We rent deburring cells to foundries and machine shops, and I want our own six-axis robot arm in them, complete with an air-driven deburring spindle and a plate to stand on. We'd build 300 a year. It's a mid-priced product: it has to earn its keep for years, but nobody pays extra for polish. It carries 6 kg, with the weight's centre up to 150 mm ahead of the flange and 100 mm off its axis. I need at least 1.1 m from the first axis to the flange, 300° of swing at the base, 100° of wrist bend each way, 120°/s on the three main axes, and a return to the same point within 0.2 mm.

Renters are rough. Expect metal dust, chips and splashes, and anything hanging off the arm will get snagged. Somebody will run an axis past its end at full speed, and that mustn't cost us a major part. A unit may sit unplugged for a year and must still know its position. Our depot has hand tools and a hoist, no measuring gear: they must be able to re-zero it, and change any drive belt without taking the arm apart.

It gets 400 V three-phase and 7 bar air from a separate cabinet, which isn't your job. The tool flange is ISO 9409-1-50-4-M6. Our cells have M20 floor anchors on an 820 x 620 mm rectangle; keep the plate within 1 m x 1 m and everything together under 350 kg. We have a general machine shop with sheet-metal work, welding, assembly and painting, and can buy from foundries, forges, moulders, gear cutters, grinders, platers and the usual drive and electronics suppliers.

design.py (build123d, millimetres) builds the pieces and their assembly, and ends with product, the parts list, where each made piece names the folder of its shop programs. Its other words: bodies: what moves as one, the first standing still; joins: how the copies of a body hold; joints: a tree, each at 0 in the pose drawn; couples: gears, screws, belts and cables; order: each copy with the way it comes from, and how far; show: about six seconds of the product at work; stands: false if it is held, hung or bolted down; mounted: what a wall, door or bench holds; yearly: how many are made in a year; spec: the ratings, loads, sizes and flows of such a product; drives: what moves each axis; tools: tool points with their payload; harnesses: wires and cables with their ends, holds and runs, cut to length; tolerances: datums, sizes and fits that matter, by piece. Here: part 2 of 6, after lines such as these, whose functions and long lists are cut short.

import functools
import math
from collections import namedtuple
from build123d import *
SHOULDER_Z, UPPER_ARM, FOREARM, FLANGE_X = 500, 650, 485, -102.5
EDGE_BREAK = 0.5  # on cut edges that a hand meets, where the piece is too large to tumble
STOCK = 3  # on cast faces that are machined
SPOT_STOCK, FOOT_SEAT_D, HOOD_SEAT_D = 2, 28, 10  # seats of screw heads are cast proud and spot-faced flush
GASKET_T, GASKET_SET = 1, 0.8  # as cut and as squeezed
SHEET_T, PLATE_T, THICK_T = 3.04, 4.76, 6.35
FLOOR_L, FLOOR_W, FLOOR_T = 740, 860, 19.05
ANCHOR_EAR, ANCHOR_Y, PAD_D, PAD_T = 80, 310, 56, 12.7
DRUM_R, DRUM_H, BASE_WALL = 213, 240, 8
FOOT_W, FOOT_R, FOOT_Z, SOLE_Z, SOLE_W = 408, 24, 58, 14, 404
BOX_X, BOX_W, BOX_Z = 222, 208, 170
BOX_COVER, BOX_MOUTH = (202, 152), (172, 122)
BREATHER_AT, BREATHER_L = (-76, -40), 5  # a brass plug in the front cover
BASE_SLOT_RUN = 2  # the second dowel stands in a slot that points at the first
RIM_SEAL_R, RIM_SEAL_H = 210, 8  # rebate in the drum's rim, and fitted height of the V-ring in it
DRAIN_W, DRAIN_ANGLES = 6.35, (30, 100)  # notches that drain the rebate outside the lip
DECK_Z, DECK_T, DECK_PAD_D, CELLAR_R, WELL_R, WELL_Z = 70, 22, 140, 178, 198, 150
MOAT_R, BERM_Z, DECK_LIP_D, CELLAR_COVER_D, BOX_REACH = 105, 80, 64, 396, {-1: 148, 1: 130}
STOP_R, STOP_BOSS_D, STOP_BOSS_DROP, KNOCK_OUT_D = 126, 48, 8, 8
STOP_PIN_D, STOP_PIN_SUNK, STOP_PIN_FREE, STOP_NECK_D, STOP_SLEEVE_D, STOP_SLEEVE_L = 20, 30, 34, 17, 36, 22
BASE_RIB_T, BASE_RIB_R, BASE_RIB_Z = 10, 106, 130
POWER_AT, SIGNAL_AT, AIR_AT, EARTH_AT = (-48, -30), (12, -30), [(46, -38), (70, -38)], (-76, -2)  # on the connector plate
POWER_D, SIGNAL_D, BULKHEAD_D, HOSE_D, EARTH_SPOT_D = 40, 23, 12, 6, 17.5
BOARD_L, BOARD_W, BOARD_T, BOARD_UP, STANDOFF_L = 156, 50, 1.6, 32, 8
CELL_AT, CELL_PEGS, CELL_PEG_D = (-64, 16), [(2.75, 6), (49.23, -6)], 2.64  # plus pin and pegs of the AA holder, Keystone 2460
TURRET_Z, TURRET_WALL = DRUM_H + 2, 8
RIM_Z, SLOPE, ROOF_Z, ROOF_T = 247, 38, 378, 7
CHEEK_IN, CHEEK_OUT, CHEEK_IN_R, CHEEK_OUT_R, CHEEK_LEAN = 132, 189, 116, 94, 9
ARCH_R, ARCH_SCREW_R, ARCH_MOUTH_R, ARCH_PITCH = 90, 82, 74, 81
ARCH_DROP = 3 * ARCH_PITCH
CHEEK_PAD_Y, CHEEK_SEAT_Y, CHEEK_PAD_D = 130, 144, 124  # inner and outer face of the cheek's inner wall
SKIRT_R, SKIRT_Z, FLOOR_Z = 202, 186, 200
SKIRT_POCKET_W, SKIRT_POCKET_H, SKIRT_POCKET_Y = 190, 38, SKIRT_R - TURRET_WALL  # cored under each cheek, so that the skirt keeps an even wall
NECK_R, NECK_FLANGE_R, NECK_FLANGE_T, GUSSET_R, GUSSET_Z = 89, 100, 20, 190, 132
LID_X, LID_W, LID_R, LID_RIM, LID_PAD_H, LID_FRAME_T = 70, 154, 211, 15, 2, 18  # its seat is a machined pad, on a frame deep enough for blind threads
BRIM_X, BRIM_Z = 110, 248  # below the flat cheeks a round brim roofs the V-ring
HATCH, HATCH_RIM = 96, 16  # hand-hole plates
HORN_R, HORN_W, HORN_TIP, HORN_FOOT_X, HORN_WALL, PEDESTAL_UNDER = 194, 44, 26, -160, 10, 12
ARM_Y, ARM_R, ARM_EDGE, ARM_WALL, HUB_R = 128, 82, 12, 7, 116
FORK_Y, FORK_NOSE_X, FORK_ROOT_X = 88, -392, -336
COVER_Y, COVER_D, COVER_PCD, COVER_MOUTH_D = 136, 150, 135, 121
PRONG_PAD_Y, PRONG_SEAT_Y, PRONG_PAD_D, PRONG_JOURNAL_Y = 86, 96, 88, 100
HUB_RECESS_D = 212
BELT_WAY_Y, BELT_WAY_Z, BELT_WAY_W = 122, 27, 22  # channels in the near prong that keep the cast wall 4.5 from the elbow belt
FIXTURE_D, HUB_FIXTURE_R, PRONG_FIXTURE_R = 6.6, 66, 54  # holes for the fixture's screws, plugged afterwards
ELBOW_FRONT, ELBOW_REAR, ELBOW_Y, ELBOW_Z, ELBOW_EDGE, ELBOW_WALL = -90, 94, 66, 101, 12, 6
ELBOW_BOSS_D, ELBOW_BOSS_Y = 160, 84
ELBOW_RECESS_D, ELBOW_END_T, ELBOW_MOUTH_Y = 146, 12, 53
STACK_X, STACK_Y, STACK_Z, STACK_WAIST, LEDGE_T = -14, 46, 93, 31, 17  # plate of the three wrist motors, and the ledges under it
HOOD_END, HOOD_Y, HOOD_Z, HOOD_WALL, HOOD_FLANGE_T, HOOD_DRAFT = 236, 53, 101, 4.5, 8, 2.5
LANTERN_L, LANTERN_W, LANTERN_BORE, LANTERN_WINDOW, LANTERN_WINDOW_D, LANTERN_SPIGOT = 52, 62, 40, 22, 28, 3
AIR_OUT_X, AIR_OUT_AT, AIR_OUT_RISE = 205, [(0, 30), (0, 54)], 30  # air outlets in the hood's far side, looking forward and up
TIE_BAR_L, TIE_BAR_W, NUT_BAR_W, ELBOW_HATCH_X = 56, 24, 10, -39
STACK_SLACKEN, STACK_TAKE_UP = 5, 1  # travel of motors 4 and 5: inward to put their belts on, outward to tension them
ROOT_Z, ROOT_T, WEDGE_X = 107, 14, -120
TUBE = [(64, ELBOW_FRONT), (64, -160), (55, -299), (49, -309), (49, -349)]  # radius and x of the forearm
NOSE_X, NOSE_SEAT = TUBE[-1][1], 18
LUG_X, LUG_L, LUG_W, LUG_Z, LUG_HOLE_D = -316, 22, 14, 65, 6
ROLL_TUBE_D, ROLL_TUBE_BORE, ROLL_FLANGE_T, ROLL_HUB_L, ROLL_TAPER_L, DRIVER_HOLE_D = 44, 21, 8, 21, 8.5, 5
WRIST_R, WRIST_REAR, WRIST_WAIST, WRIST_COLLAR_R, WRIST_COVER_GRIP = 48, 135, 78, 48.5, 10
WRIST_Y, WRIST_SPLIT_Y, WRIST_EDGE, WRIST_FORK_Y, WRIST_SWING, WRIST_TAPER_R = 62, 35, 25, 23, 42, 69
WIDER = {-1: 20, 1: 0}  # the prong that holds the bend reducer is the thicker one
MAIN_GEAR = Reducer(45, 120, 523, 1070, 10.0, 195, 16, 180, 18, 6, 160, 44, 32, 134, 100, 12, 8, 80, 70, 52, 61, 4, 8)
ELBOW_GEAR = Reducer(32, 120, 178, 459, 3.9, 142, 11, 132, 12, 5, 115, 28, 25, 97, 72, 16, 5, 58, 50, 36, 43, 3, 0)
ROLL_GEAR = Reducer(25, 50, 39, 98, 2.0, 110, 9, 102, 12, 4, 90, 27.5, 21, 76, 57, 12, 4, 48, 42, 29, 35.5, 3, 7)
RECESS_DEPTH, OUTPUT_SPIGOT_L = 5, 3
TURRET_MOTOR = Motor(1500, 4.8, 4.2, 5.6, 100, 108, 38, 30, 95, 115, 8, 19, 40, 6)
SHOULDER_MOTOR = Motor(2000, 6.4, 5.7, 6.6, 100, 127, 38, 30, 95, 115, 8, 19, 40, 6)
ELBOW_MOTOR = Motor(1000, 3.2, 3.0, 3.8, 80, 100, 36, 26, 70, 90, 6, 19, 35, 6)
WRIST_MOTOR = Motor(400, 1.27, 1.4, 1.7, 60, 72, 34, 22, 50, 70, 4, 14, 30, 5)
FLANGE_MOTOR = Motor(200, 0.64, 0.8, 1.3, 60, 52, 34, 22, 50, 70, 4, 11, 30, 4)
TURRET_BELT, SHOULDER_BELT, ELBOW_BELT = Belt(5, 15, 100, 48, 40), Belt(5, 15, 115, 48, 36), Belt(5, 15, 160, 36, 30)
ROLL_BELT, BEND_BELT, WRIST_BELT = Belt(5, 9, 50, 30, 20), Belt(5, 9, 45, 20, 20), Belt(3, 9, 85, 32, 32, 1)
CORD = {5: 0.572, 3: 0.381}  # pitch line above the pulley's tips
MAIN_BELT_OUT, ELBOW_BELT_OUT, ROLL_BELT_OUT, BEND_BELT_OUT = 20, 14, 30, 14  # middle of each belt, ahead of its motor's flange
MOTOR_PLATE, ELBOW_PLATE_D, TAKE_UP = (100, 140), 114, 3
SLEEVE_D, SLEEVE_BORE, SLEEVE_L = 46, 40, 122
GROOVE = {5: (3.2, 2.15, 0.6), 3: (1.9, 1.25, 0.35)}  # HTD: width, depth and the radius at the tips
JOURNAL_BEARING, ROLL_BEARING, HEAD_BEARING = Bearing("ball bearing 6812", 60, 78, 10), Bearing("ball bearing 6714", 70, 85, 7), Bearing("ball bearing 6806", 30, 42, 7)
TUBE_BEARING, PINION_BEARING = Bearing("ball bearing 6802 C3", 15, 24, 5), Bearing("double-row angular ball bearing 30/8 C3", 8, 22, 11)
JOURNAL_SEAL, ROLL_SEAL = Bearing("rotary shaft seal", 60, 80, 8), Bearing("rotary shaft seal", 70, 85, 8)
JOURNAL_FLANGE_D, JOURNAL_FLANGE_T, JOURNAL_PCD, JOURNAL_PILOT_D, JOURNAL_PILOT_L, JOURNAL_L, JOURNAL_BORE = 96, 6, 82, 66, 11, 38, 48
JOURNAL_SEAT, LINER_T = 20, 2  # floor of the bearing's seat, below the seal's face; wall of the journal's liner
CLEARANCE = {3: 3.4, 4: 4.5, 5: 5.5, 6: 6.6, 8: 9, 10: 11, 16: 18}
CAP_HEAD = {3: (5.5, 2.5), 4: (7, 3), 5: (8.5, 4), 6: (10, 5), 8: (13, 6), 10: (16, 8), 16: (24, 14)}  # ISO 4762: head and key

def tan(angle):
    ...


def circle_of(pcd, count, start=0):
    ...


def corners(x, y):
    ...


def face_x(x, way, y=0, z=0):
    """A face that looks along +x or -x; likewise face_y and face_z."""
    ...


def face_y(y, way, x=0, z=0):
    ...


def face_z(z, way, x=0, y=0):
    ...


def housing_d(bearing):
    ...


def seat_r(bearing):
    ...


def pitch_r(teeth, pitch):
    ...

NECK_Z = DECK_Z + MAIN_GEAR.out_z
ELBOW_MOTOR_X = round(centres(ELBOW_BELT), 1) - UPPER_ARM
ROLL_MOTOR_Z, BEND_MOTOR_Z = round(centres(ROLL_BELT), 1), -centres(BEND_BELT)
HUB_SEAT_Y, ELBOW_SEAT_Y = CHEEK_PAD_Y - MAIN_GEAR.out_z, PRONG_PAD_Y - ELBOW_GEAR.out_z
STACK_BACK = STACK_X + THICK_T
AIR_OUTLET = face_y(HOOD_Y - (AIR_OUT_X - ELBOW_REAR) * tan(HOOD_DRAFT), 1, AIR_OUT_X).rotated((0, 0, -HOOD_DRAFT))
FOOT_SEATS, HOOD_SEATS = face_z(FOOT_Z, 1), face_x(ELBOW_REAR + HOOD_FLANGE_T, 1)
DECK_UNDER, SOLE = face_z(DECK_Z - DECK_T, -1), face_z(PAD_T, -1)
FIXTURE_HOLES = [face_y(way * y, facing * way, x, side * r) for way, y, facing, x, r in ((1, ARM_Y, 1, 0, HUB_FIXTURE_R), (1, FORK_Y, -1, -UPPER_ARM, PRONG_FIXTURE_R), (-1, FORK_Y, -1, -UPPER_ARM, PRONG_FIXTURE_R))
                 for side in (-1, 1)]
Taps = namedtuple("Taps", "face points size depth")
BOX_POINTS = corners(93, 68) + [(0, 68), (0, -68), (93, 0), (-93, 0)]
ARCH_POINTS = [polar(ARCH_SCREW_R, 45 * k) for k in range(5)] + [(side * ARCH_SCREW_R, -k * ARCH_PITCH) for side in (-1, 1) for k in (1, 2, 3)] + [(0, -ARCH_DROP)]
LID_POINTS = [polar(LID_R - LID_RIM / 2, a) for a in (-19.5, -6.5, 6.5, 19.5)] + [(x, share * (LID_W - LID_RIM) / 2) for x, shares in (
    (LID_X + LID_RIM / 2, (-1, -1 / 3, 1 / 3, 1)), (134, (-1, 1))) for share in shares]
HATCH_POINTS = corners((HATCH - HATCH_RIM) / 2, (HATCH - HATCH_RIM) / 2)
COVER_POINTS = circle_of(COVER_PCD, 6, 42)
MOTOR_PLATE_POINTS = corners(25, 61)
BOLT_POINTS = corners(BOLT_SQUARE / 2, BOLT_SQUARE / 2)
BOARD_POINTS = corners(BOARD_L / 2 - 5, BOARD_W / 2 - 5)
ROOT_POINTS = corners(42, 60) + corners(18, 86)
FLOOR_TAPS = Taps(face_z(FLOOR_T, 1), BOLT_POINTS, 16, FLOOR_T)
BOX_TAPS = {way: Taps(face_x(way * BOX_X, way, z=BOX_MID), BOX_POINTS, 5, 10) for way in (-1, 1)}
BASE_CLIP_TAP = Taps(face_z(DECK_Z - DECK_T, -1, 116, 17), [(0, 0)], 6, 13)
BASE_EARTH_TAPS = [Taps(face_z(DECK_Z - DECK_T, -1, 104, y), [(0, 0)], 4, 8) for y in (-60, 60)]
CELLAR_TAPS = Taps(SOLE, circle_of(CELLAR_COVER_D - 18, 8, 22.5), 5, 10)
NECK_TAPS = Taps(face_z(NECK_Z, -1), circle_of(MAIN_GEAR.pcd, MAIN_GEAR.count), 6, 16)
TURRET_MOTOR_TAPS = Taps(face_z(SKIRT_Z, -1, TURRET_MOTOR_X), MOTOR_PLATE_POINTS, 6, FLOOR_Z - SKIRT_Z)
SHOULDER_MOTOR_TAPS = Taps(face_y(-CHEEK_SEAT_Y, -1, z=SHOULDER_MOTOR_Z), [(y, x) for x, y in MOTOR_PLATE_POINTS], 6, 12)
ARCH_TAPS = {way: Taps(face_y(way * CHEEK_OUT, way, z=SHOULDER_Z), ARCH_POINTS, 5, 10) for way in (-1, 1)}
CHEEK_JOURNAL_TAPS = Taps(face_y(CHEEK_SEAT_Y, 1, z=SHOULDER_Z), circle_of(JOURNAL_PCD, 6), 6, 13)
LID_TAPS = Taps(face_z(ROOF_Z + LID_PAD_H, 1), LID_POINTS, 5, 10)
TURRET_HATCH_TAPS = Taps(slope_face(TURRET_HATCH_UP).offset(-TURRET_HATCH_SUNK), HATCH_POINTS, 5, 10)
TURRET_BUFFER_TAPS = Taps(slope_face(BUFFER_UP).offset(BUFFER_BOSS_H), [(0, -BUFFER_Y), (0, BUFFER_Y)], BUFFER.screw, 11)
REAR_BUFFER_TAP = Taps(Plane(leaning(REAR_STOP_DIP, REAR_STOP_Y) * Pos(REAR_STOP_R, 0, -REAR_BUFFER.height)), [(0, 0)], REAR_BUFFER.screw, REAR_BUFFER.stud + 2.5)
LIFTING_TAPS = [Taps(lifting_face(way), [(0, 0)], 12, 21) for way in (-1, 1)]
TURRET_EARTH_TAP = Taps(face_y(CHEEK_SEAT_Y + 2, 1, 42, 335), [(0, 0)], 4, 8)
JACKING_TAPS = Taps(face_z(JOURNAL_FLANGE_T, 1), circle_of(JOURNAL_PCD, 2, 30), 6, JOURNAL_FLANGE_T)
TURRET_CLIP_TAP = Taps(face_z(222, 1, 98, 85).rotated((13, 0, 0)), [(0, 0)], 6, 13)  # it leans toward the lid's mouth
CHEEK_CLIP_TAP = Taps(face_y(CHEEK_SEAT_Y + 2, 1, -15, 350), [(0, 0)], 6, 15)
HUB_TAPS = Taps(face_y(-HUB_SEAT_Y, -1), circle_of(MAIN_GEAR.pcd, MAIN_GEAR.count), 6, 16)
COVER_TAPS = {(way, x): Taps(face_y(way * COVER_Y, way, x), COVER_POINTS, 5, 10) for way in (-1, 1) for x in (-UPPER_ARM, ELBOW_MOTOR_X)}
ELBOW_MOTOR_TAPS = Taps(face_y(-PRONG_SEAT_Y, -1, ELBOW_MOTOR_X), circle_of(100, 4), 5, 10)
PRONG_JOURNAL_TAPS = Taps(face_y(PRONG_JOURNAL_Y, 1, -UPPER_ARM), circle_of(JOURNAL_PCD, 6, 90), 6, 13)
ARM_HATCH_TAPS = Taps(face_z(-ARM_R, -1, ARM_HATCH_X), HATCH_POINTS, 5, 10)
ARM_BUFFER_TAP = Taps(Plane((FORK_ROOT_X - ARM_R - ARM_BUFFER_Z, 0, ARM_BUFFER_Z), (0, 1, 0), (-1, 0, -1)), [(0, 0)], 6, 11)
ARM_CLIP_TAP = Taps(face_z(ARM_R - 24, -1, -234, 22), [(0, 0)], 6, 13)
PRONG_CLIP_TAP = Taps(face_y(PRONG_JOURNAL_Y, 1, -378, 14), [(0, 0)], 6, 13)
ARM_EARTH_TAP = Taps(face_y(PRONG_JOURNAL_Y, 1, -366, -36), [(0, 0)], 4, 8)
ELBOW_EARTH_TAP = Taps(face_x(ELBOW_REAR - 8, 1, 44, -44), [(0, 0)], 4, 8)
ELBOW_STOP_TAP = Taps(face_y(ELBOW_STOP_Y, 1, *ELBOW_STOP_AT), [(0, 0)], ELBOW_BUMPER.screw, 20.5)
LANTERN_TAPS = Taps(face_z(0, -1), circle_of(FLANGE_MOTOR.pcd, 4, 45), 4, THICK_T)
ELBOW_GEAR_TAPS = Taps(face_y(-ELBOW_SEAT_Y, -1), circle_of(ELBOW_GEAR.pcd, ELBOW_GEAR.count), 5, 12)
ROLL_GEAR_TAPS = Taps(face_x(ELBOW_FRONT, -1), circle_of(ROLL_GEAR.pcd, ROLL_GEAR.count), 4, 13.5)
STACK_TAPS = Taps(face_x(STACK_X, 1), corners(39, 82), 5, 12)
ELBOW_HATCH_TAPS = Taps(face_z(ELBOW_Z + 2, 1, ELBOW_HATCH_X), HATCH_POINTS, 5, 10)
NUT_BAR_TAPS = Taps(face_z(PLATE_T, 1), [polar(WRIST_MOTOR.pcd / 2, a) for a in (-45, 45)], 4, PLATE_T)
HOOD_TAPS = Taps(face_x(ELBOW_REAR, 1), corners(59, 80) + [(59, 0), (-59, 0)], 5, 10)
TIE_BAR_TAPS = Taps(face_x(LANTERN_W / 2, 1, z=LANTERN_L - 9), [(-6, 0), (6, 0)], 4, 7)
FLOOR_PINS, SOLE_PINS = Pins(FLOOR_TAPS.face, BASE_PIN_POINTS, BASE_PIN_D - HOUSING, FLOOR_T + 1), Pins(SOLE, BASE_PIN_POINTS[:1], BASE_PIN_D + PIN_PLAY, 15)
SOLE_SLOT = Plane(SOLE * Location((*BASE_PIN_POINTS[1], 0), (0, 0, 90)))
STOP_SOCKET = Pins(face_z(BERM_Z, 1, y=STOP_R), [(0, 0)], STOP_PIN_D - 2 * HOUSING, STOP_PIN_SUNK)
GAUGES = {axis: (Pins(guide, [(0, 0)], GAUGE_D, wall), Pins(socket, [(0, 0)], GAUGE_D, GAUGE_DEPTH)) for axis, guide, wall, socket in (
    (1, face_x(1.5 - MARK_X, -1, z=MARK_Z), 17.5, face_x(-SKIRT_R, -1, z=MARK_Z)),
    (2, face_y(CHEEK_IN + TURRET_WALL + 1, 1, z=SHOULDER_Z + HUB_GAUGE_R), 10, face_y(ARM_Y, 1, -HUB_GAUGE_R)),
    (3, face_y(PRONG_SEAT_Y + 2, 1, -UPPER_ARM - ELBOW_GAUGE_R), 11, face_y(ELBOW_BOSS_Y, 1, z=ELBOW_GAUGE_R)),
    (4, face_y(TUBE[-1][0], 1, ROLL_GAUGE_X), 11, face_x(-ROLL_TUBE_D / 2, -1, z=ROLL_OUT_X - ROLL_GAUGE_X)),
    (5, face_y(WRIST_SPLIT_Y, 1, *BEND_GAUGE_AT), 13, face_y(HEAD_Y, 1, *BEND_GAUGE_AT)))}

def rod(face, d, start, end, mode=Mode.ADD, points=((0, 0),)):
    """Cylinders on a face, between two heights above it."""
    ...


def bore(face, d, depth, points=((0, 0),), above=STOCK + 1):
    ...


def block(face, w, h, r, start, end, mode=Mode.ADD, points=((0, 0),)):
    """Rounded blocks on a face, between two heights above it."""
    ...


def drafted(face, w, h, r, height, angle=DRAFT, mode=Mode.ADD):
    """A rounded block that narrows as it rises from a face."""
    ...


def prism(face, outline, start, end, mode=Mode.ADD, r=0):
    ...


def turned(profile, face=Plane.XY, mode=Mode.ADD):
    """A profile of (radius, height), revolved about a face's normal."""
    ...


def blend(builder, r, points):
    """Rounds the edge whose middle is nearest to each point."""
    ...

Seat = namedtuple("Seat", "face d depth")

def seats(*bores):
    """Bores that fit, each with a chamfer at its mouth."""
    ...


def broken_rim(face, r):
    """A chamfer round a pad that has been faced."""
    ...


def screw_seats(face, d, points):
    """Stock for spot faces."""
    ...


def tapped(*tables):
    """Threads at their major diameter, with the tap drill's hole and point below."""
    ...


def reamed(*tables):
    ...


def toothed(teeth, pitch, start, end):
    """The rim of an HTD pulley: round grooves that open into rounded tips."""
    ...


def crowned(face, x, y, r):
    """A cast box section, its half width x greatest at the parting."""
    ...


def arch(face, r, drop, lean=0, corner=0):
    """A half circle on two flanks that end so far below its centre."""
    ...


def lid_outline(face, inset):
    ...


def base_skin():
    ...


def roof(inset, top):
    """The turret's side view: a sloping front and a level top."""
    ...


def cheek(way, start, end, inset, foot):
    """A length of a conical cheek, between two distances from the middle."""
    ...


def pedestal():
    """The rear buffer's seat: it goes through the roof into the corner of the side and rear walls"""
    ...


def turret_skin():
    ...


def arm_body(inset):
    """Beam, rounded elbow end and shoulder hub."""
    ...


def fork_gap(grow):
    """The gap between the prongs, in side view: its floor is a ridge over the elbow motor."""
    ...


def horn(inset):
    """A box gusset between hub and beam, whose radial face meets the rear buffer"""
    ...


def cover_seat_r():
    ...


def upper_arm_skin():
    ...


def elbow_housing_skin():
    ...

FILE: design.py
@functools.cache
def elbow_hood_skin():
    with BuildPart() as hood:
        drafted(face_x(ELBOW_REAR, 1), 2 * HOOD_Y, 2 * HOOD_Z, ELBOW_EDGE + 4, HOOD_END - ELBOW_REAR, HOOD_DRAFT)
        fillet(hood.edges().group_by(Axis.X)[-1], 6)
        drafted(face_x(ELBOW_REAR - 2, 1), 2 * ELBOW_Y, 2 * ELBOW_Z + 8, ELBOW_EDGE, HOOD_FLANGE_T + 2, HOOD_DRAFT)
        screw_seats(HOOD_SEATS, HOOD_SEAT_D, HOOD_TAPS.points)
    return hood.part


@functools.cache
def forearm_skin():
    back, front = ELBOW_FRONT + STOCK, ELBOW_FRONT - ROOT_T
    with BuildPart() as forearm:
        prism(Plane.XZ, [(back, -ROOT_Z), (back, ROOT_Z), (front, ROOT_Z), (WEDGE_X, 16), (WEDGE_X, -16), (front, -ROOT_Z)], -ROOT_Z, ROOT_Z)
        extrude(crowned(face_x(WEDGE_X, 1), ELBOW_Y + 2.2, ROOT_Z - 0.5, ELBOW_EDGE), back - WEDGE_X, (1, 0, 0), mode=Mode.INTERSECT)
        turned([(0, NOSE_X - STOCK), (TUBE[-1][0], NOSE_X - STOCK), *TUBE[-2::-1], (0, ELBOW_FRONT)], face_x(0, 1))
        drafted(face_z(40, 1, LUG_X), LUG_L, LUG_W, 3, LUG_Z - 40, 2)
        blend(forearm, 3, [(WEDGE_X, y, z) for y, z in circle_of(2 * TUBE[0][0], 4)])
        fillet(forearm.edges().filter_by(GeomType.CIRCLE).filter_by(lambda edge: edge.radius > LUG_L and TUBE[3][1] - 1 < edge.arc_center.X < TUBE[2][1] + 1), 10)
    return forearm.part


@functools.cache
def wrist_skin(way):
    """One side of the capsule from which the wrist fork and its two covers are cut, toward +y."""
    side, widest = WRIST_Y + WIDER[way], WRIST_TAPER_R + WIDER[way]
    with BuildPart() as wrist:
        with BuildSketch(face_x(0, 1)) as quarter:
            Polygon((side, 0), (side, WRIST_R - side * tan(3)), (0, WRIST_R), (0, 0), align=None)
            fillet(quarter.vertices().filter_by(lambda v: 1 < v.Y < WRIST_R - 1), WRIST_EDGE)
        revolve(quarter.sketch, Axis((0, 0, 0), (0, -1, 0)), 180)
        extrude(quarter.sketch, WRIST_REAR + STOCK, (1, 0, 0))
        extrude(quarter.sketch.mirror(Plane.XY), WRIST_REAR + STOCK, (1, 0, 0))
        with BuildSketch() as taper:
            with BuildLine():
                Polyline((WRIST_REAR - 4, WRIST_COLLAR_R), (WRIST_REAR + STOCK, WRIST_COLLAR_R), (WRIST_REAR + STOCK, 0), (-WRIST_Y, 0), (-WRIST_Y, widest), (WRIST_WAIST, widest))
                TangentArc((WRIST_WAIST, widest), (WRIST_REAR - 4, WRIST_COLLAR_R), tangent=(1, 0))
            make_face()
        revolve(taper.sketch.mirror(Plane.XZ), Axis.X, mode=Mode.INTERSECT)
    return wrist.part


# ================================================================ base
ANCHOR_D, ANCHOR_POINTS = 22, corners((FLOOR_L + ANCHOR_EAR) / 2, ANCHOR_Y)  # for M20 floor anchors


def floor_outline():
    with BuildSketch(mode=Mode.PRIVATE) as outline:
        Rectangle(FLOOR_L, FLOOR_W)
        with Locations(*corners(FLOOR_L / 2, ANCHOR_Y)):
            Rectangle(2 * ANCHOR_EAR, ANCHOR_EAR)
        fillet(outline.vertices(), 10)
    return outline.sketch


def make_floor_plate():
    with BuildPart() as plate:
        extrude(floor_outline(), FLOOR_T, (0, 0, 1))
        bore(FLOOR_TAPS.face, ANCHOR_D, FLOOR_T, ANCHOR_POINTS)
        chamfer(plate.edges().group_by(Axis.Z)[-1], EDGE_BREAK)
        tapped(FLOOR_TAPS)
        reamed(FLOOR_PINS)
    return plate.part


def make_base_pad():
    with BuildPart() as pad:
        rod(Plane.XY, PAD_D, 0, PAD_T)
        Hole(CLEARANCE[16] / 2)
    return pad.part


@functools.cache
def base_room(past=10):
    """The hollow of the base"""
    with BuildPart() as room:
        r = DRUM_R - BASE_WALL
        turned([(0, DECK_Z + STOCK), (DECK_PAD_D / 2, DECK_Z + STOCK), (DECK_PAD_D / 2 + 4, DECK_Z - 2), (MOAT_R, DECK_Z - 2), (MOAT_R + 10, BERM_Z),
                (WELL_R - 5, BERM_Z), (WELL_R, BERM_Z + 5), (WELL_R, WELL_Z), (r, WELL_Z + 26), (r, DRUM_H + past), (0, DRUM_H + past)])
        for angle in (45, 135, 225, 315):
            prism(Plane.XZ.rotated((0, 0, angle)), [(BASE_RIB_R, DECK_Z - 4), (DRUM_R, DECK_Z - 4), (DRUM_R, BASE_RIB_Z)], -BASE_RIB_T / 2, BASE_RIB_T / 2, Mode.SUBTRACT)
        under = DECK_Z - DECK_T
        turned([(0, -past), (CELLAR_R + 2, -past), (CELLAR_R, under - 3), (CELLAR_R - 5, under + 2), (DECK_PAD_D / 2, under + 2), (DECK_PAD_D / 2 - 4, under - STOCK), (0, under - STOCK)])
        for tap in (BASE_CLIP_TAP, *BASE_EARTH_TAPS):
            block(tap.face, 18, 18, 8, -4, STOCK, Mode.SUBTRACT)
        boss = under - STOP_BOSS_DROP - BERM_Z
        turned([(0, boss), (STOP_BOSS_D / 2 - 6, boss), (STOP_BOSS_D / 2 + 2, DECK_Z - BERM_Z - 4), (STOP_BOSS_D / 2, 0), (0, 0)], STOP_SOCKET.face, Mode.SUBTRACT)
        rod(Plane.XY, DECK_LIP_D, 0, DRUM_H)
        rod(DECK_SEAT.face, DECK_SEAT.d - 2 * STOCK, STOCK - DECK_SEAT.depth, past)
        for way, taps in BOX_TAPS.items():
            block(taps.face, *BOX_MOUTH, 10, BOX_REACH[way] - BOX_X, past)
    return room.part


RING_PLAY, RING_L, SLEEVE_COLLAR_T = 3, 16, 3  # centring rings: room round the input shaft, and length; the first traps the sleeve's collar
SLEEVE_COLLAR_Z = DECK_Z + RECESS_DEPTH - RING_L
DECK_SEAT = Seat(face_z(DECK_Z, 1), MAIN_GEAR.recess, DECK_Z - SLEEVE_COLLAR_Z + SLEEVE_COLLAR_T)
RIM_SEAL_FACE = face_z(TURRET_Z - RIM_SEAL_H, 1)
KNOCK_OUT_DEPTH = BERM_Z - DECK_Z + DECK_T + STOP_BOSS_DROP + 1


def make_base():
    with BuildPart() as base:
        add(base_skin())
        add(base_room(), mode=Mode.SUBTRACT)
        for face in (SOLE, face_z(DRUM_H, 1)):
            bore(face, 3 * DRUM_R, 0)
        for taps in BOX_TAPS.values():
            block(taps.face, BOX_W + 20, 2 * DRUM_H, 0, 0, 4 * STOCK, Mode.SUBTRACT)
        for face in (DECK_SEAT.face, DECK_UNDER):
            bore(face, DECK_PAD_D + 10, 0)
        seats(DECK_SEAT)
        bore(DECK_SEAT.face, CLEARANCE[MAIN_GEAR.out_screw], DECK_T, output_points(MAIN_GEAR))
        for tap in (BASE_CLIP_TAP, *BASE_EARTH_TAPS):
            bore(tap.face, 24, 0)
        bore(SOLE, CLEARANCE[16], FOOT_Z - PAD_T + 1, BOLT_POINTS)
        bore(FOOT_SEATS, FOOT_SEAT_D + 2, 0, BOLT_POINTS)
        bore(RIM_SEAL_FACE, 2 * RIM_SEAL_R, 0, above=RIM_SEAL_H)
        for angle in DRAIN_ANGLES:
            block(RIM_SEAL_FACE.rotated((0, 0, angle)), 20, DRAIN_W, 0, 0, RIM_SEAL_H, Mode.SUBTRACT, [(RIM_SEAL_R, 0)])
        bore(STOP_SOCKET.face, KNOCK_OUT_D, KNOCK_OUT_DEPTH)
        tapped(*BOX_TAPS.values(), BASE_CLIP_TAP, *BASE_EARTH_TAPS, CELLAR_TAPS)
        reamed(SOLE_PINS, STOP_SOCKET, GAUGES[1][0])
        with BuildSketch(SOLE_SLOT):
            SlotCenterToCenter(BASE_SLOT_RUN, SOLE_PINS.d)
        extrude(amount=-SOLE_PINS.depth, mode=Mode.SUBTRACT)
    return base.part


STOP_PIN_TOP = STOP_PIN_FREE + STOP_SLEEVE_L
STOP_PIN_PROFILE = [(0, -STOP_PIN_SUNK - 0.6), (STOP_PIN_D / 2 - 1, -STOP_PIN_SUNK - 0.6), (STOP_PIN_D / 2 + 0.01, 1 - STOP_PIN_SUNK), (STOP_PIN_D / 2 + 0.01, STOP_PIN_FREE), (STOP_NECK_D / 2, STOP_PIN_FREE),
                    (STOP_NECK_D / 2, STOP_PIN_TOP - 1), (STOP_NECK_D / 2 - 1, STOP_PIN_TOP), (0, STOP_PIN_TOP)]


def make_stop_pin():
    return of_profile(STOP_PIN_PROFILE)


def make_bottom_cover(t=SHEET_T):
    with BuildPart() as cover:
        rod(Plane.XY, CELLAR_COVER_D, 0, t)
        bore(Plane.XY, CLEARANCE[5], 0, CELLAR_TAPS.points)
    return cover.part


def make_bottom_gasket():
    with BuildPart() as gasket:
        add(make_bottom_cover(GASKET_T))
        bore(Plane.XY, 2 * CELLAR_R + 4, 0)
    return gasket.part


def output_points(gear):
    return circle_of(gear.out_pcd, gear.out_count, 180 / gear.out_count)


def box_plate(t):
    with BuildPart() as plate:
        block(Plane.XY, *BOX_COVER, 6, 0, t)
        bore(Plane.XY, CLEARANCE[5], 0, BOX_POINTS, t)
    return plate.part


BREATHER_TAP = Taps(face_z(SHEET_T, 1, *BREATHER_AT), [(0, 0)], 6, SHEET_T)


def make_box_cover():
    with BuildPart() as cover:
        add(box_plate(SHEET_T))
        tapped(BREATHER_TAP)
    return cover.part


def socket_points(at, d):
    return [(at[0] + x, at[1] + y) for x, y in corners(round(0.4 * d + 4), round(0.4 * d + 4))]


SOCKET_TAPS = Taps(face_z(PLATE_T, 1), socket_points(POWER_AT, POWER_D) + socket_points(SIGNAL_AT, SIGNAL_D), 4, PLATE_T)
STANDOFF_TAPS = Taps(face_z(0, -1, y=BOARD_UP), BOARD_POINTS, 3, PLATE_T)
EARTH_TAP = Taps(face_z(0, -1, *EARTH_AT), [(0, 0)], 4, PLATE_T)
SOCKET_HOLES = [(POWER_AT, POWER_D + 0.5), (SIGNAL_AT, SIGNAL_D + 0.5), *[(at, BULKHEAD_D + 0.5) for at in AIR_AT]]


def make_connector_plate():
    with BuildPart() as plate:
        add(box_plate(PLATE_T))
        for at, d in SOCKET_HOLES:
            bore(Plane.XY, d, 0, [at], PLATE_T)
        tapped(SOCKET_TAPS, STANDOFF_TAPS, EARTH_TAP)
    return plate.part


def make_box_gasket():
    with BuildPart() as gasket:
        block(Plane.XY, *BOX_COVER, 6, 0, GASKET_T)
        block(Plane.XY, *BOX_MOUTH, 10, 0, GASKET_T, Mode.SUBTRACT)
        bore(Plane.XY, CLEARANCE[5], 0, BOX_POINTS)
    return gasket.part


def make_encoder_board():
    with BuildPart() as board:
        block(Plane.XY, BOARD_L, BOARD_W, 0, 0, BOARD_T)
        bore(Plane.XY, 3.2, 0, BOARD_POINTS)
        bore(face_z(0, 1, *CELL_AT), CELL_PEG_D, 0, CELL_PEGS)
    return board.part


SLEEVE_PROFILE = [(SLEEVE_BORE / 2, 1), (SLEEVE_BORE / 2 + 4, -SLEEVE_COLLAR_T), (MAIN_GEAR.recess / 2 - 1, -SLEEVE_COLLAR_T), (MAIN_GEAR.recess / 2 - 1, 0), ((MAIN_GEAR.shaft + RING_PLAY) / 2 - 0.08, 0),
                  ((MAIN_GEAR.shaft + RING_PLAY) / 2 - 0.08, 11), ((MAIN_GEAR.shaft + RING_PLAY) / 2 - 1, 12), (SLEEVE_D / 2, 12), (SLEEVE_D / 2, SLEEVE_L),
                  (SLEEVE_BORE / 2 + 1.5, SLEEVE_L), (SLEEVE_BORE / 2, SLEEVE_L - 3)]


def of_profile(profile):
    with BuildPart() as part:
        turned(profile)
    return part.part


def make_cable_sleeve():
    return of_profile(SLEEVE_PROFILE)


def ring_profile(gear, length):
    """Pressed into the casting; its nose slips into the reducer's recess and stays off the floor."""
    inner, nose, outer, tip = (gear.shaft + RING_PLAY) / 2, gear.recess / 2 - 0.02, gear.recess / 2 + 0.04, 0.5
    return [(inner, tip + 0.5), (inner + 0.5, tip), (nose - 0.5, tip), (nose, tip + 1), (nose, RECESS_DEPTH + 0.5), (outer, RECESS_DEPTH + 1.5),
            (outer, length - 1), (outer - 0.5, length), (inner + 0.5, length), (inner, length - 0.5)]


def make_main_centring_ring():
    return of_profile(ring_profile(MAIN_GEAR, RING_L))


RING_LIP, RING_GROOVE = 1.5, 2

SHOULDER_RING, ELBOW_RING = (MAIN_GEAR, CHEEK_SEAT_Y - CHEEK_PAD_Y), (ELBOW_GEAR, PRONG_SEAT_Y - PRONG_PAD_Y)


def collared_ring_profile(gear, wall, grooved=True):
    """Its collar stops on the casting, inside the screws' heads, and has a groove for a puller."""
    seat = RECESS_DEPTH + wall
    top, collar = seat + 2 * RING_LIP + RING_GROOVE, (gear.out_pcd - CAP_HEAD[gear.out_screw][0]) / 2 - 0.4
    plain = ring_profile(gear, top)
    outer = plain[5][0]
    groove = [(collar, seat + RING_LIP), (outer, seat + RING_LIP), (outer, top - RING_LIP), (collar, top - RING_LIP)]
    return [*plain[:6], (outer, seat), (collar, seat), *groove * grooved, (collar, top), *plain[-2:]]


def make_shoulder_centring_ring():
    return of_profile(collared_ring_profile(*SHOULDER_RING))


def make_elbow_centring_ring():
    return of_profile(collared_ring_profile(*ELBOW_RING))


# ================================================================ turret
@functools.cache
def turret_room(past=10):
    """The hollow of the turret"""
    inside, wall_y = CHEEK_OUT - TURRET_WALL, CHEEK_IN + TURRET_WALL + 1
    with BuildPart() as room:
        prism(Plane.XZ, roof(ROOF_T, ROOF_Z - ROOF_T), -CHEEK_IN, CHEEK_IN)
        add([cheek(way, wall_y, inside, TURRET_WALL + 1, FLOOR_Z) for way in (-1, 1)])
        block(face_y(0, 1, z=FLOOR_Z), 240, 220, 20, CHEEK_IN - 1, wall_y + 1)  # cable way into the far cheek
        for way in (-1, 1):
            block(face_y(0, way, z=FLOOR_Z), SKIRT_POCKET_W, 2 * SKIRT_POCKET_H, 0, inside - 1, SKIRT_POCKET_Y)
        turned([(0, FLOOR_Z), (SKIRT_R - 8, FLOOR_Z), (SKIRT_R - 5, FLOOR_Z + 3), (SKIRT_R - 5, TURRET_Z + 6), (DRUM_R - TURRET_WALL, TURRET_Z + 14),
                (DRUM_R - TURRET_WALL, 2 * SHOULDER_Z), (0, 2 * SHOULDER_Z)], mode=Mode.INTERSECT)
        for way in (-1, 1):  # side walls behind the cheeks
            block(face_y(way * CHEEK_IN, way, DRUM_R - 40, ROOF_Z), 100, 2 * (ROOF_Z - RIM_Z - 28), 0, -TURRET_WALL, 1, Mode.SUBTRACT)
        for way, d in ((-1, CHEEK_PAD_D), (1, JOURNAL_FLANGE_D + 4)):  # pads inside the cheeks
            rod(CHEEK_SEATS[way].face, d - 2, -TURRET_WALL, 2, Mode.SUBTRACT)
        block(SHOULDER_MOTOR_TAPS.face, MOTOR_BED[0] - 2, MOTOR_BED[1] - 15, MOTOR_BED[2], -TURRET_WALL, 2, Mode.SUBTRACT)
        block(CHEEK_CLIP_TAP.face, 34, 18, 8, -TURRET_WALL, 0, Mode.SUBTRACT, [(-8, 0)])
        turned([(0, -30), (14, -30), (7.5, 0), (0, 0)], TURRET_CLIP_TAP.face, Mode.SUBTRACT)
        add(pedestal(), mode=Mode.SUBTRACT)
        extrude(lid_outline(LID_TAPS.face, -2), LID_FRAME_T, (0, 0, -1), mode=Mode.SUBTRACT)
        block(TURRET_HATCH_TAPS.face, HATCH + 18, HATCH + 18, 16, -ROOF_T, 0, Mode.SUBTRACT)
        rod(TURRET_EARTH_TAP.face, 16, -TURRET_WALL, 2, Mode.SUBTRACT)
        for tap in LIFTING_TAPS:
            rod(tap.face, 2 * tap.size, -tap.depth - 10, 0, Mode.SUBTRACT)
        rod(face_y(-CHEEK_PAD_Y, 1, z=SHOULDER_Z), MAIN_GEAR.recess - 2 * STOCK, -20, past)
        rod(face_y(CHEEK_IN, -1, z=SHOULDER_Z), JOURNAL_PILOT_D - 2 * STOCK, -20, past)
        r = MAIN_GEAR.body / 2
        turned([(0, NECK_Z - past), (r - STOCK, NECK_Z - past), (r - STOCK, NECK_Z + 12), (r + 1.5, NECK_Z + 16), (r + 1.5, FLOOR_Z + 1), (0, FLOOR_Z + 1)])
        block(face_x(0, 1, z=SKIRT_Z - MAIN_BELT_OUT), 92, 28, 6, 0, NECK_R + 4)  # belt window
        for taps, motor in ((TURRET_MOTOR_TAPS, TURRET_MOTOR), (SHOULDER_MOTOR_TAPS, SHOULDER_MOTOR)):
            block(taps.face, motor.frame + 4, motor.frame + 4, 12, SKIRT_Z - FLOOR_Z - 4, 4)
        for taps in ARCH_TAPS.values():
            extrude(arch(taps.face.offset(-TURRET_WALL - 2), ARCH_MOUTH_R, ARCH_DROP - 7, corner=10), TURRET_WALL + 2 + past, taps.face.z_dir)
        extrude(lid_outline(LID_TAPS.face.offset(-LID_FRAME_T - 2), LID_RIM), LID_FRAME_T + 2 + past, (0, 0, 1))
        block(TURRET_HATCH_TAPS.face, HATCH - 2 * HATCH_RIM, HATCH - 2 * HATCH_RIM, 8, -ROOF_T - 2, 4)
    return room.part


NECK_SEAT = Seat(NECK_TAPS.face, MAIN_GEAR.body, 18)
CHEEK_SEATS = {way: Seat(face_y(way * CHEEK_SEAT_Y, way, z=SHOULDER_Z), d, 17) for way, d in ((-1, MAIN_GEAR.recess), (1, JOURNAL_PILOT_D))}
MOTOR_BED = (MOTOR_PLATE[1] + 4, MOTOR_PLATE[0] + 5, 10)


def make_turret():
    with BuildPart() as turret:
        add(turret_skin())
        add(turret_room(), mode=Mode.SUBTRACT)
        bore(NECK_TAPS.face, 2 * NECK_FLANGE_R + 4, 0)
        block(TURRET_MOTOR_TAPS.face, 68, 18, 0, 0, STOCK + 1, Mode.SUBTRACT, [(0, y) for _, y in MOTOR_PLATE_POINTS[1:3]])
        for way in (-1, 1):
            block(face_y(way * CHEEK_OUT, way, z=BRIM_Z + DRUM_R), 2 * DRUM_R, 2 * DRUM_R, 0, 0, DRUM_R - CHEEK_OUT, Mode.SUBTRACT)
        block(LID_TAPS.face, 3 * LID_R, LID_W + 2, 0, 0, STOCK + 1, Mode.SUBTRACT)
        drive = CHEEK_SEATS[-1].face
        bore(drive, CHEEK_PAD_D, 0)
        bore(face_y(-CHEEK_PAD_Y, 1, z=SHOULDER_Z), CHEEK_PAD_D + 2, 0)
        bore(drive, CLEARANCE[MAIN_GEAR.out_screw], 20, output_points(MAIN_GEAR))
        block(SHOULDER_MOTOR_TAPS.face, *MOTOR_BED, 0, STOCK, Mode.SUBTRACT)
        bore(CHEEK_JOURNAL_TAPS.face, JOURNAL_FLANGE_D + 4, 0)
        seats(NECK_SEAT, *CHEEK_SEATS.values())
        bore(TURRET_EARTH_TAP.face, EARTH_SPOT_D, 0)
        tapped(NECK_TAPS, TURRET_MOTOR_TAPS, SHOULDER_MOTOR_TAPS, *ARCH_TAPS.values(), CHEEK_JOURNAL_TAPS, LID_TAPS, TURRET_HATCH_TAPS, TURRET_BUFFER_TAPS, TURRET_CLIP_TAP, CHEEK_CLIP_TAP,
               REAR_BUFFER_TAP, *LIFTING_TAPS, TURRET_EARTH_TAP)
        reamed(GAUGES[1][1], GAUGES[2][0])
    return turret.part


def arched_outline():
    return arch(Plane.XY, ARCH_R, ARCH_DROP + ARCH_R - ARCH_SCREW_R, corner=8)


def arched_plate(t):
    with BuildPart() as plate:
        extrude(arched_outline(), t, (0, 0, 1))
        bore(Plane.XY, CLEARANCE[5], 0, ARCH_POINTS)
    return plate.part


def make_shoulder_cover():
    with BuildPart() as cover:
        add(arched_plate(SHEET_T))
        chamfer(cover.faces().sort_by(Axis.Z)[-1].outer_wire().edges(), EDGE_BREAK)
    return cover.part


def make_shoulder_gasket():
    with BuildPart() as gasket:
        add(arched_plate(GASKET_T))
        extrude(arch(Plane.XY, ARCH_MOUTH_R, ARCH_DROP - 7, corner=10), GASKET_T, (0, 0, 1), mode=Mode.SUBTRACT)
    return gasket.part


def make_turret_lid(t=PLATE_T):
    with BuildPart() as lid:
        extrude(lid_outline(Plane.XY, 0), t, (0, 0, 1))
        bore(Plane.XY, CLEARANCE[5], 0, LID_POINTS, t)
    return lid.part


def make_lid_gasket():
    with BuildPart() as gasket:
        add(make_turret_lid(GASKET_T))
        extrude(lid_outline(Plane.XY, LID_RIM), GASKET_T, (0, 0, 1), mode=Mode.SUBTRACT)
    return gasket.part


def make_hatch_plate(t=SHEET_T):
    with BuildPart() as plate:
        block(Plane.XY, HATCH, HATCH, 8, 0, t)
        bore(Plane.XY, CLEARANCE[5], 0, HATCH_POINTS)
    return plate.part


def make_hatch_gasket():
    with BuildPart() as gasket:
        add(make_hatch_plate(GASKET_T))
        block(Plane.XY, HATCH - 2 * HATCH_RIM, HATCH - 2 * HATCH_RIM, 8, 0, GASKET_T, Mode.SUBTRACT)
    return gasket.part


def motor_seat(motor, at=(0, 0), take_up=0):
    """In a sketch: the openings for a motor's pilot and screws; slots along y where the motor slides."""
    with Locations(at):
        for d, points in ((motor.pilot + 0.3, [(0, 0)]), (CLEARANCE[motor.screw], circle_of(motor.pcd, 4, 45))):
            with Locations(*points):
                SlotCenterToCenter(take_up, d, 90, mode=Mode.SUBTRACT) if take_up else Circle(d / 2, mode=Mode.SUBTRACT)


def make_main_motor_plate():
    with BuildPart() as plate:
        with BuildSketch():
            RectangleRounded(*MOTOR_PLATE, 12)
            motor_seat(TURRET_MOTOR)
            with Locations(*MOTOR_PLATE_POINTS):
                SlotCenterToCenter(TAKE_UP, CLEARANCE[6], mode=Mode.SUBTRACT)
        extrude(amount=THICK_T)
    return plate.part


def make_elbow_motor_plate():
    with BuildPart() as plate:
        with BuildSketch():
            Circle(ELBOW_PLATE_D / 2)
            motor_seat(ELBOW_MOTOR)
            with Locations(*ELBOW_MOTOR_TAPS.points):
                SlotCenterToCenter(TAKE_UP, CLEARANCE[5], mode=Mode.SUBTRACT)
        extrude(amount=PLATE_T)
    return plate.part


# Pulleys on the reducers' hollow input shafts: reducer, belt, length of the hub below the teeth, bore
Wheel = namedtuple("Wheel", "gear belt hub bore")
TURRET_WHEEL = Wheel(MAIN_GEAR, TURRET_BELT, SKIRT_Z - MAIN_BELT_OUT - 8.5 - NECK_Z - MAIN_GEAR.depth - MAIN_GEAR.tail, SLEEVE_D + 2)
SHOULDER_WHEEL = Wheel(MAIN_GEAR, SHOULDER_BELT, CHEEK_SEAT_Y + MAIN_BELT_OUT - 8.5 - CHEEK_PAD_Y + RECESS_DEPTH, 46)
ELBOW_WHEEL = Wheel(ELBOW_GEAR, ELBOW_BELT, PRONG_SEAT_Y + ELBOW_BELT_OUT - 8.5 - PRONG_PAD_Y + RECESS_DEPTH, 30)
ROLL_WHEEL = Wheel(ROLL_GEAR, ROLL_BELT, round(STACK_BACK - ROLL_BELT_OUT - 5.5 - ELBOW_FRONT - ROLL_GEAR.depth - ROLL_GEAR.tail, 2), ROLL_TUBE_BORE)


def wheel_length(wheel):
    return wheel.hub + wheel.belt.width + 2


def tip_r(teeth, pitch):
    return round(pitch_r(teeth, pitch) - CORD[pitch], 2)


def groove_points(teeth, pitch):
    width, depth, _ = GROOVE[pitch]
    return circle_of(2 * (tip_r(teeth, pitch) - depth) + width, teeth)


def groove_mouth(teeth, pitch):
    """The angle from the middle of a groove to where its rounded edge meets the tips."""
    width, _, corner = GROOVE[pitch]
    a, b = groove_points(teeth, pitch)[0][0], tip_r(teeth, pitch) - corner
    return math.degrees(math.acos((a ** 2 + b ** 2 - (width / 2 + corner) ** 2) / (2 * a * b)))


def wheel_profile(wheel):
    """The blank, its rim over size."""
    tip, top, inner = tip_r(wheel.belt.driven, wheel.belt.pitch) + 2.5, wheel_length(wheel), wheel.bore / 2
    spigot, hub = wheel.gear.bore / 2 - 0.01, wheel.gear.shaft / 2 - 0.5
    seat = [(TUBE_BEARING.od / 2 + 0.4, top), (housing_d(TUBE_BEARING) / 2, top - 0.4), (housing_d(TUBE_BEARING) / 2, top - TUBE_BEARING.width), (inner, top - TUBE_BEARING.width)]
    return [(inner, -3), (spigot - 0.5, -3), (spigot, -2.5), (spigot, 0), (hub, 0), (hub, wheel.hub), (tip, wheel.hub), (tip, top), *(seat if wheel is ROLL_WHEEL else [(inner, top)])]


def make_reducer_pulley(wheel):
    with BuildPart() as pulley:
        turned(wheel_profile(wheel))
        top = face_z(wheel_length(wheel), 1)
        with BuildPart(mode=Mode.INTERSECT):
            toothed(wheel.belt.driven, wheel.belt.pitch, -4, wheel_length(wheel) + 1)
        bore(top, CLEARANCE[wheel.gear.in_screw], wheel_length(wheel), circle_of(wheel.gear.in_pcd, 6))
    return pulley.part


JOURNAL_PROFILE = [(JOURNAL_BORE / 2, 3 - JOURNAL_L), (JOURNAL_BORE / 2 + 3, -JOURNAL_L), (JOURNAL_BEARING.d / 2 - 1, -JOURNAL_L), (seat_r(JOURNAL_BEARING), 2 - JOURNAL_L),
                   (seat_r(JOURNAL_BEARING), -JOURNAL_PILOT_L), (JOURNAL_PILOT_D / 2 - 0.6, -JOURNAL_PILOT_L), (JOURNAL_PILOT_D / 2 - 0.015, 0.6 - JOURNAL_PILOT_L), (JOURNAL_PILOT_D / 2 - 0.015, 0),
                   (JOURNAL_FLANGE_D / 2, 0), (JOURNAL_FLANGE_D / 2, JOURNAL_FLANGE_T - 1), (JOURNAL_FLANGE_D / 2 - 1, JOURNAL_FLANGE_T),
                   (JOURNAL_BORE / 2 + 9, JOURNAL_FLANGE_T), (JOURNAL_BORE / 2 + 3, JOURNAL_FLANGE_T - 4), (JOURNAL_BORE / 2, JOURNAL_FLANGE_T - 12)]


def make_journal():
    with BuildPart() as journal:
        turned(JOURNAL_PROFILE)
        bore(face_z(JOURNAL_FLANGE_T, 1), CLEARANCE[6], JOURNAL_FLANGE_T, CHEEK_JOURNAL_TAPS.points)
        tapped(JACKING_TAPS)  # two screws push it back out of its bearing
    return journal.part


def liner_profile():
    """It lies on the journal's bell mouth and is pressed in its bore."""
    r, top, end = JOURNAL_BORE / 2, JOURNAL_FLANGE_T, -JOURNAL_L - 0.5
    return [(r - LINER_T, end + 3), (r - 1, end), (r - 0.4, end), (r + 0.045, end + 1), (r + 0.045, top - 11.8), (r + 3, top - 4), (r + 9, top), (r + 11, top), (r + 11, top + LINER_T),
            (r + 8, top + LINER_T), (r + 4, top - 0.3), (r + 1.3, top - 3), (r - 0.1, top - 6), (r - LINER_T, top - 11)]


def make_journal_liner():  # the wires slide on it, clear of the steel
    return of_profile(liner_profile())


def journal_seats(face):
    """For the seal and the bearing that a journal runs in."""
    return [Seat(face, JOURNAL_SEAL.od, JOURNAL_SEAL.width + 0.5), Seat(face, housing_d(JOURNAL_BEARING), JOURNAL_SEAT)]


# ================================================================ upper arm
@functools.cache
def upper_arm_room(past=10):
    """The hollow of the upper arm"""
    wall_y = PRONG_SEAT_Y + 2
    with BuildPart() as room:
        add([arm_body(ARM_WALL), horn(HORN_WALL)])
        prism(Plane.XZ, fork_gap(ARM_WALL + 1), -wall_y, wall_y, Mode.SUBTRACT, 14)
        block(face_y(0, -1, ELBOW_MOTOR_X - 10), 150, 3 * ARM_R, 0, FORK_Y - 2, wall_y, Mode.SUBTRACT)  # the motor's bulkhead
        block(face_y(-BELT_WAY_Y, 1, (ELBOW_MOTOR_X - UPPER_ARM) / 2), ELBOW_MOTOR_X + UPPER_ARM, BELT_WAY_W, 0, 0, 6, points=[(0, side * BELT_WAY_Z) for side in (-1, 1)])
        block(PRONG_CLIP_TAP.face, 34, 18, 8, -19, 0, Mode.SUBTRACT, [(8, 0)])
        rod(PRONG_JOURNAL_TAPS.face, JOURNAL_FLANGE_D, -6, 2, Mode.SUBTRACT)
        block(ARM_CLIP_TAP.face, 18, 18, 8, -30, 0, Mode.SUBTRACT)
        rod(ARM_EARTH_TAP.face, 16, -14, 2, Mode.SUBTRACT)
        rod(GAUGES[2][1].face, 22, -10, 0, Mode.SUBTRACT)
        rod(HUB_TAPS.face, 2 * HUB_R - 2, -16, 40, Mode.SUBTRACT)
        rod(face_y(ARM_Y, 1), 102, -JOURNAL_SEAT - 6, 0, Mode.SUBTRACT)
        rod(HUB_TAPS.face, HUB_RECESS_D - 2 * STOCK, STOCK, ARM_Y - HUB_SEAT_Y + past)
        rod(HUB_TAPS.face, MAIN_GEAR.body - 2 * STOCK, -20, 10)
        rod(face_y(ARM_Y, 1), JOURNAL_BEARING.od - 6, -40, past)
        block(ELBOW_MOTOR_TAPS.face, ELBOW_MOTOR.frame + 5, ELBOW_MOTOR.frame + 4, 10, -16, 4)
        rod(face_y(-FORK_Y, 1, -UPPER_ARM), ELBOW_GEAR.recess - 2 * STOCK, -20, past)
        rod(face_y(FORK_Y, -1, -UPPER_ARM), JOURNAL_PILOT_D - 2 * STOCK, -20, past)
        for taps in COVER_TAPS.values():
            rod(taps.face, COVER_MOUTH_D, -20, past)
        block(ARM_HATCH_TAPS.face, HATCH - 2 * HATCH_RIM, HATCH - 2 * HATCH_RIM, 8, -ARM_WALL - 4, 1)
    return room.part


HUB_SEAT, HUB_JOURNAL_SEATS = Seat(HUB_TAPS.face, MAIN_GEAR.body, 18), journal_seats(face_y(ARM_Y, 1))
PRONG_SEATS = {-1: Seat(face_y(-PRONG_SEAT_Y, -1, -UPPER_ARM), ELBOW_GEAR.recess, 13), 1: Seat(PRONG_JOURNAL_TAPS.face, JOURNAL_PILOT_D, 13)}


def make_upper_arm():
    with BuildPart() as arm:
        add(upper_arm_skin())
        add(upper_arm_room(), mode=Mode.SUBTRACT)
        for taps in COVER_TAPS.values():
            bore(taps.face, COVER_D + 10, 0)
            broken_rim(taps.face, cover_seat_r())
        bore(HUB_TAPS.face, HUB_RECESS_D, 0, above=40)
        drive = PRONG_SEATS[-1].face
        bore(drive, PRONG_PAD_D, 0)
        bore(face_y(-PRONG_PAD_Y, 1, -UPPER_ARM), PRONG_PAD_D + 2, 0)
        bore(drive, CLEARANCE[ELBOW_GEAR.out_screw], 16, output_points(ELBOW_GEAR))
        bore(ELBOW_MOTOR_TAPS.face, ELBOW_PLATE_D + TAKE_UP, 0)
        bore(PRONG_JOURNAL_TAPS.face, JOURNAL_FLANGE_D + 1, 0)
        for face in FIXTURE_HOLES:
            bore(face, FIXTURE_D, 2 * ARM_WALL)
        seats(HUB_SEAT, *HUB_JOURNAL_SEATS, *PRONG_SEATS.values())
        bore(ARM_EARTH_TAP.face, EARTH_SPOT_D, 0)
        tapped(HUB_TAPS, *COVER_TAPS.values(), ELBOW_MOTOR_TAPS, PRONG_JOURNAL_TAPS, ARM_HATCH_TAPS, ARM_BUFFER_TAP, ARM_CLIP_TAP, PRONG_CLIP_TAP, ARM_EARTH_TAP)
        reamed(GAUGES[2][1], GAUGES[3][0])
    return arm.part


def make_round_cover(t=SHEET_T):
    with BuildPart() as cover:
        rod(Plane.XY, COVER_D, 0, t)
        bore(Plane.XY, CLEARANCE[5], 0, COVER_POINTS)
    return cover.part


def make_round_gasket():
    with BuildPart() as gasket:
        add(make_round_cover(GASKET_T))
        bore(Plane.XY, COVER_MOUTH_D, 0)
    return gasket.part


# ================================================================ elbow housing and forearm
@functools.cache
def elbow_housing_room(past=10):
    """The hollow of the elbow housing"""
    y, z, along = ELBOW_Y - ELBOW_WALL, ELBOW_Z - ELBOW_WALL, face_x(0, 1)
    with BuildPart() as room:
        block(along, 2 * y, 2 * z, ELBOW_EDGE - ELBOW_WALL, ELBOW_FRONT + ELBOW_END_T, ELBOW_REAR - ELBOW_END_T - 3)
        block(along, 2 * ELBOW_MOUTH_Y, 2 * z, 6, 0, ELBOW_REAR + past)
        rod(along, ROLL_GEAR.body - 2 * STOCK, ELBOW_FRONT - past, 0)
        block(STACK_TAPS.face, 41, 36, 6, -LEDGE_T, -2, Mode.SUBTRACT, corners(52, 91))  # ledges for the motor plate
        rod(STACK_TAPS.face, 14, -3, 2, Mode.SUBTRACT, STACK_TAPS.points)
        block(ELBOW_STOP_TAP.face, 26, 30, 10, -ELBOW_STOP_TAP.depth - 7.5, 0, Mode.SUBTRACT, [(3, 5)])
        block(ELBOW_EARTH_TAP.face, 30, 14, 6, -14, 2, Mode.SUBTRACT, [(8, 0)])
        block(ELBOW_HATCH_TAPS.face, HATCH - 2 * HATCH_RIM, HATCH - 2 * HATCH_RIM - 6, 8, -2 * ELBOW_WALL, past)  # hand hole over the belts
        rod(ELBOW_GEAR_TAPS.face, ELBOW_BOSS_D - 8, -12, 10, Mode.SUBTRACT)
        rod(ELBOW_GEAR_TAPS.face, ELBOW_GEAR.body - 2 * STOCK, -16, 10)
        rod(ELBOW_GEAR_TAPS.face, ELBOW_RECESS_D - 2 * STOCK, STOCK, ELBOW_BOSS_Y - ELBOW_SEAT_Y + past)
        r = JOURNAL_BEARING.od / 2
        turned([(0, 0), (72, 0), (72, ELBOW_BOSS_Y - 11), (69, ELBOW_BOSS_Y - 8), (r + 13, ELBOW_BOSS_Y - 8), (r + 10, ELBOW_BOSS_Y - 11), (r + 9, y - 1), (r - 3, y - 1),
                (r - 3, ELBOW_BOSS_Y + past), (0, ELBOW_BOSS_Y + past)], face_y(0, 1))
    return room.part


ROLL_GEAR_SEAT, ELBOW_GEAR_SEAT = Seat(ROLL_GEAR_TAPS.face, ROLL_GEAR.body, ELBOW_END_T + 1), Seat(ELBOW_GEAR_TAPS.face, ELBOW_GEAR.body, 14)
ELBOW_JOURNAL_SEATS = journal_seats(face_y(ELBOW_BOSS_Y, 1))


def make_elbow_housing():
    with BuildPart() as housing:
        add(elbow_housing_skin())
        add(elbow_housing_room(), mode=Mode.SUBTRACT)
        for face in (ROLL_GEAR_TAPS.face, HOOD_TAPS.face, face_y(ELBOW_BOSS_Y, 1), face_y(-ELBOW_BOSS_Y, -1)):
            bore(face, 3 * ELBOW_Z, 0, above=10)
        bore(ROLL_GEAR_TAPS.face, CLEARANCE[6], ELBOW_END_T + 1, ROOT_POINTS)
        bore(ELBOW_GEAR_TAPS.face, ELBOW_RECESS_D, 0, above=40)
        seats(ROLL_GEAR_SEAT, ELBOW_GEAR_SEAT, *ELBOW_JOURNAL_SEATS)
        bore(STACK_TAPS.face, 16, 0, STACK_TAPS.points)
        bore(ELBOW_HATCH_TAPS.face, 2 * HATCH, 0)
        bore(ELBOW_EARTH_TAP.face, EARTH_SPOT_D, 0)
        tapped(ELBOW_GEAR_TAPS, ROLL_GEAR_TAPS, STACK_TAPS, HOOD_TAPS, ELBOW_HATCH_TAPS, ELBOW_STOP_TAP, ELBOW_EARTH_TAP)
        reamed(GAUGES[3][1])
    return housing.part


@functools.cache
def elbow_hood_casting():
    with BuildPart() as room:
        drafted(face_x(ELBOW_REAR - 4, 1), 2 * (HOOD_Y - HOOD_WALL), 2 * (HOOD_Z - HOOD_WALL), ELBOW_EDGE, HOOD_END - HOOD_WALL - ELBOW_REAR + 4, HOOD_DRAFT)
        fillet(room.edges().group_by(Axis.X)[-1], 3)
    with BuildPart() as hood:
        add(elbow_hood_skin())
        add(room.part, mode=Mode.SUBTRACT)
    return hood.part

def make_elbow_hood():
    with BuildPart() as hood:
        add(elbow_hood_casting())
        bore(face_x(ELBOW_REAR, -1), 3 * ELBOW_Z, 0)
        bore(face_x(ELBOW_REAR, -1), CLEARANCE[5], HOOD_FLANGE_T + 1, HOOD_TAPS.points)
        bore(HOOD_SEATS, HOOD_SEAT_D + 1, 0, HOOD_TAPS.points)
        bore(AIR_OUTLET, BULKHEAD_D + 0.5, HOOD_WALL + 1, AIR_OUT_AT)
    return hood.part


def make_wrist_motor_plate():
    with BuildPart() as plate:
        with BuildSketch():
            RectangleRounded(2 * STACK_Y, 2 * STACK_Z, 5)
            with Locations((STACK_WAIST + 20, 0), (-STACK_WAIST - 20, 0)):
                RectangleRounded(40, 146, 6, mode=Mode.SUBTRACT)
            inward = (STACK_SLACKEN - STACK_TAKE_UP) / 2
            for z in (ROLL_MOTOR_Z - inward, BEND_MOTOR_Z + inward):
                motor_seat(WRIST_MOTOR, (0, z), STACK_SLACKEN + STACK_TAKE_UP)
            Circle(FLANGE_MOTOR.pilot / 2 + 0.15, mode=Mode.SUBTRACT)
            with Locations(*STACK_TAPS.points):
                Circle(CLEARANCE[5] / 2, mode=Mode.SUBTRACT)
        extrude(amount=THICK_T)
        tapped(LANTERN_TAPS)
    return plate.part


def make_nut_bar():  # lets a wrist motor be slid and clamped from behind
    with BuildPart() as bar:
        block(Plane.XY, NUT_BAR_W, WRIST_MOTOR.frame, 3, 0, PLATE_T, points=[(NUT_BAR_TAPS.points[0][0], 0)])
        tapped(NUT_BAR_TAPS)
    return bar.part


LANTERN_SEAT, WINDOW = Seat(face_z(LANTERN_L, 1), FLANGE_MOTOR.pilot, 4), face_x(LANTERN_W / 2, 1, z=LANTERN_WINDOW)


def make_motor_lantern():
    top = LANTERN_SEAT.face
    with BuildPart() as lantern:
        block(Plane.XY, LANTERN_W, FLANGE_MOTOR.frame, 0, 0, LANTERN_L)
        rod(Plane.XY, FLANGE_MOTOR.pilot, -LANTERN_SPIGOT, 0)
        bore(top, LANTERN_BORE, LANTERN_L + LANTERN_SPIGOT)
        seats(LANTERN_SEAT)
        bore(top, CLEARANCE[4], LANTERN_L, circle_of(FLANGE_MOTOR.pcd, 4, 45))
        bore(WINDOW, LANTERN_WINDOW_D, LANTERN_W / 2)
        tapped(TIE_BAR_TAPS)
    return lantern.part


def make_tie_bar():
    with BuildPart() as bar:
        block(Plane.XY, TIE_BAR_W, TIE_BAR_L, 4, 0, SHEET_T, points=[(0, TIE_BAR_L / 2 - 7)])
        block(Plane.XY, 12, 8, 2, 0, SHEET_T, Mode.SUBTRACT, [(side * TIE_BAR_W / 2, TIE_BAR_L - 17) for side in (-1, 1)])
        bore(Plane.XY, CLEARANCE[4], 0, TIE_BAR_TAPS.points)
    return bar.part


@functools.cache
def forearm_room(past=10):
    """The hollow of the forearm"""
    root, nose = ROLL_GEAR.od / 2 - STOCK, ROLL_BEARING.od / 2 - STOCK
    with BuildPart() as room:
        turned([(0, ELBOW_FRONT + past), (0, NOSE_X - past), (nose, NOSE_X - past), (nose, TUBE[3][1]), *[(r - 7, x + 4) for r, x in TUBE[2:0:-1]],
                (TUBE[0][0] - 7, ELBOW_FRONT - 14), (root, ELBOW_FRONT - 9), (root, ELBOW_FRONT + past)], face_x(0, 1))
    return room.part
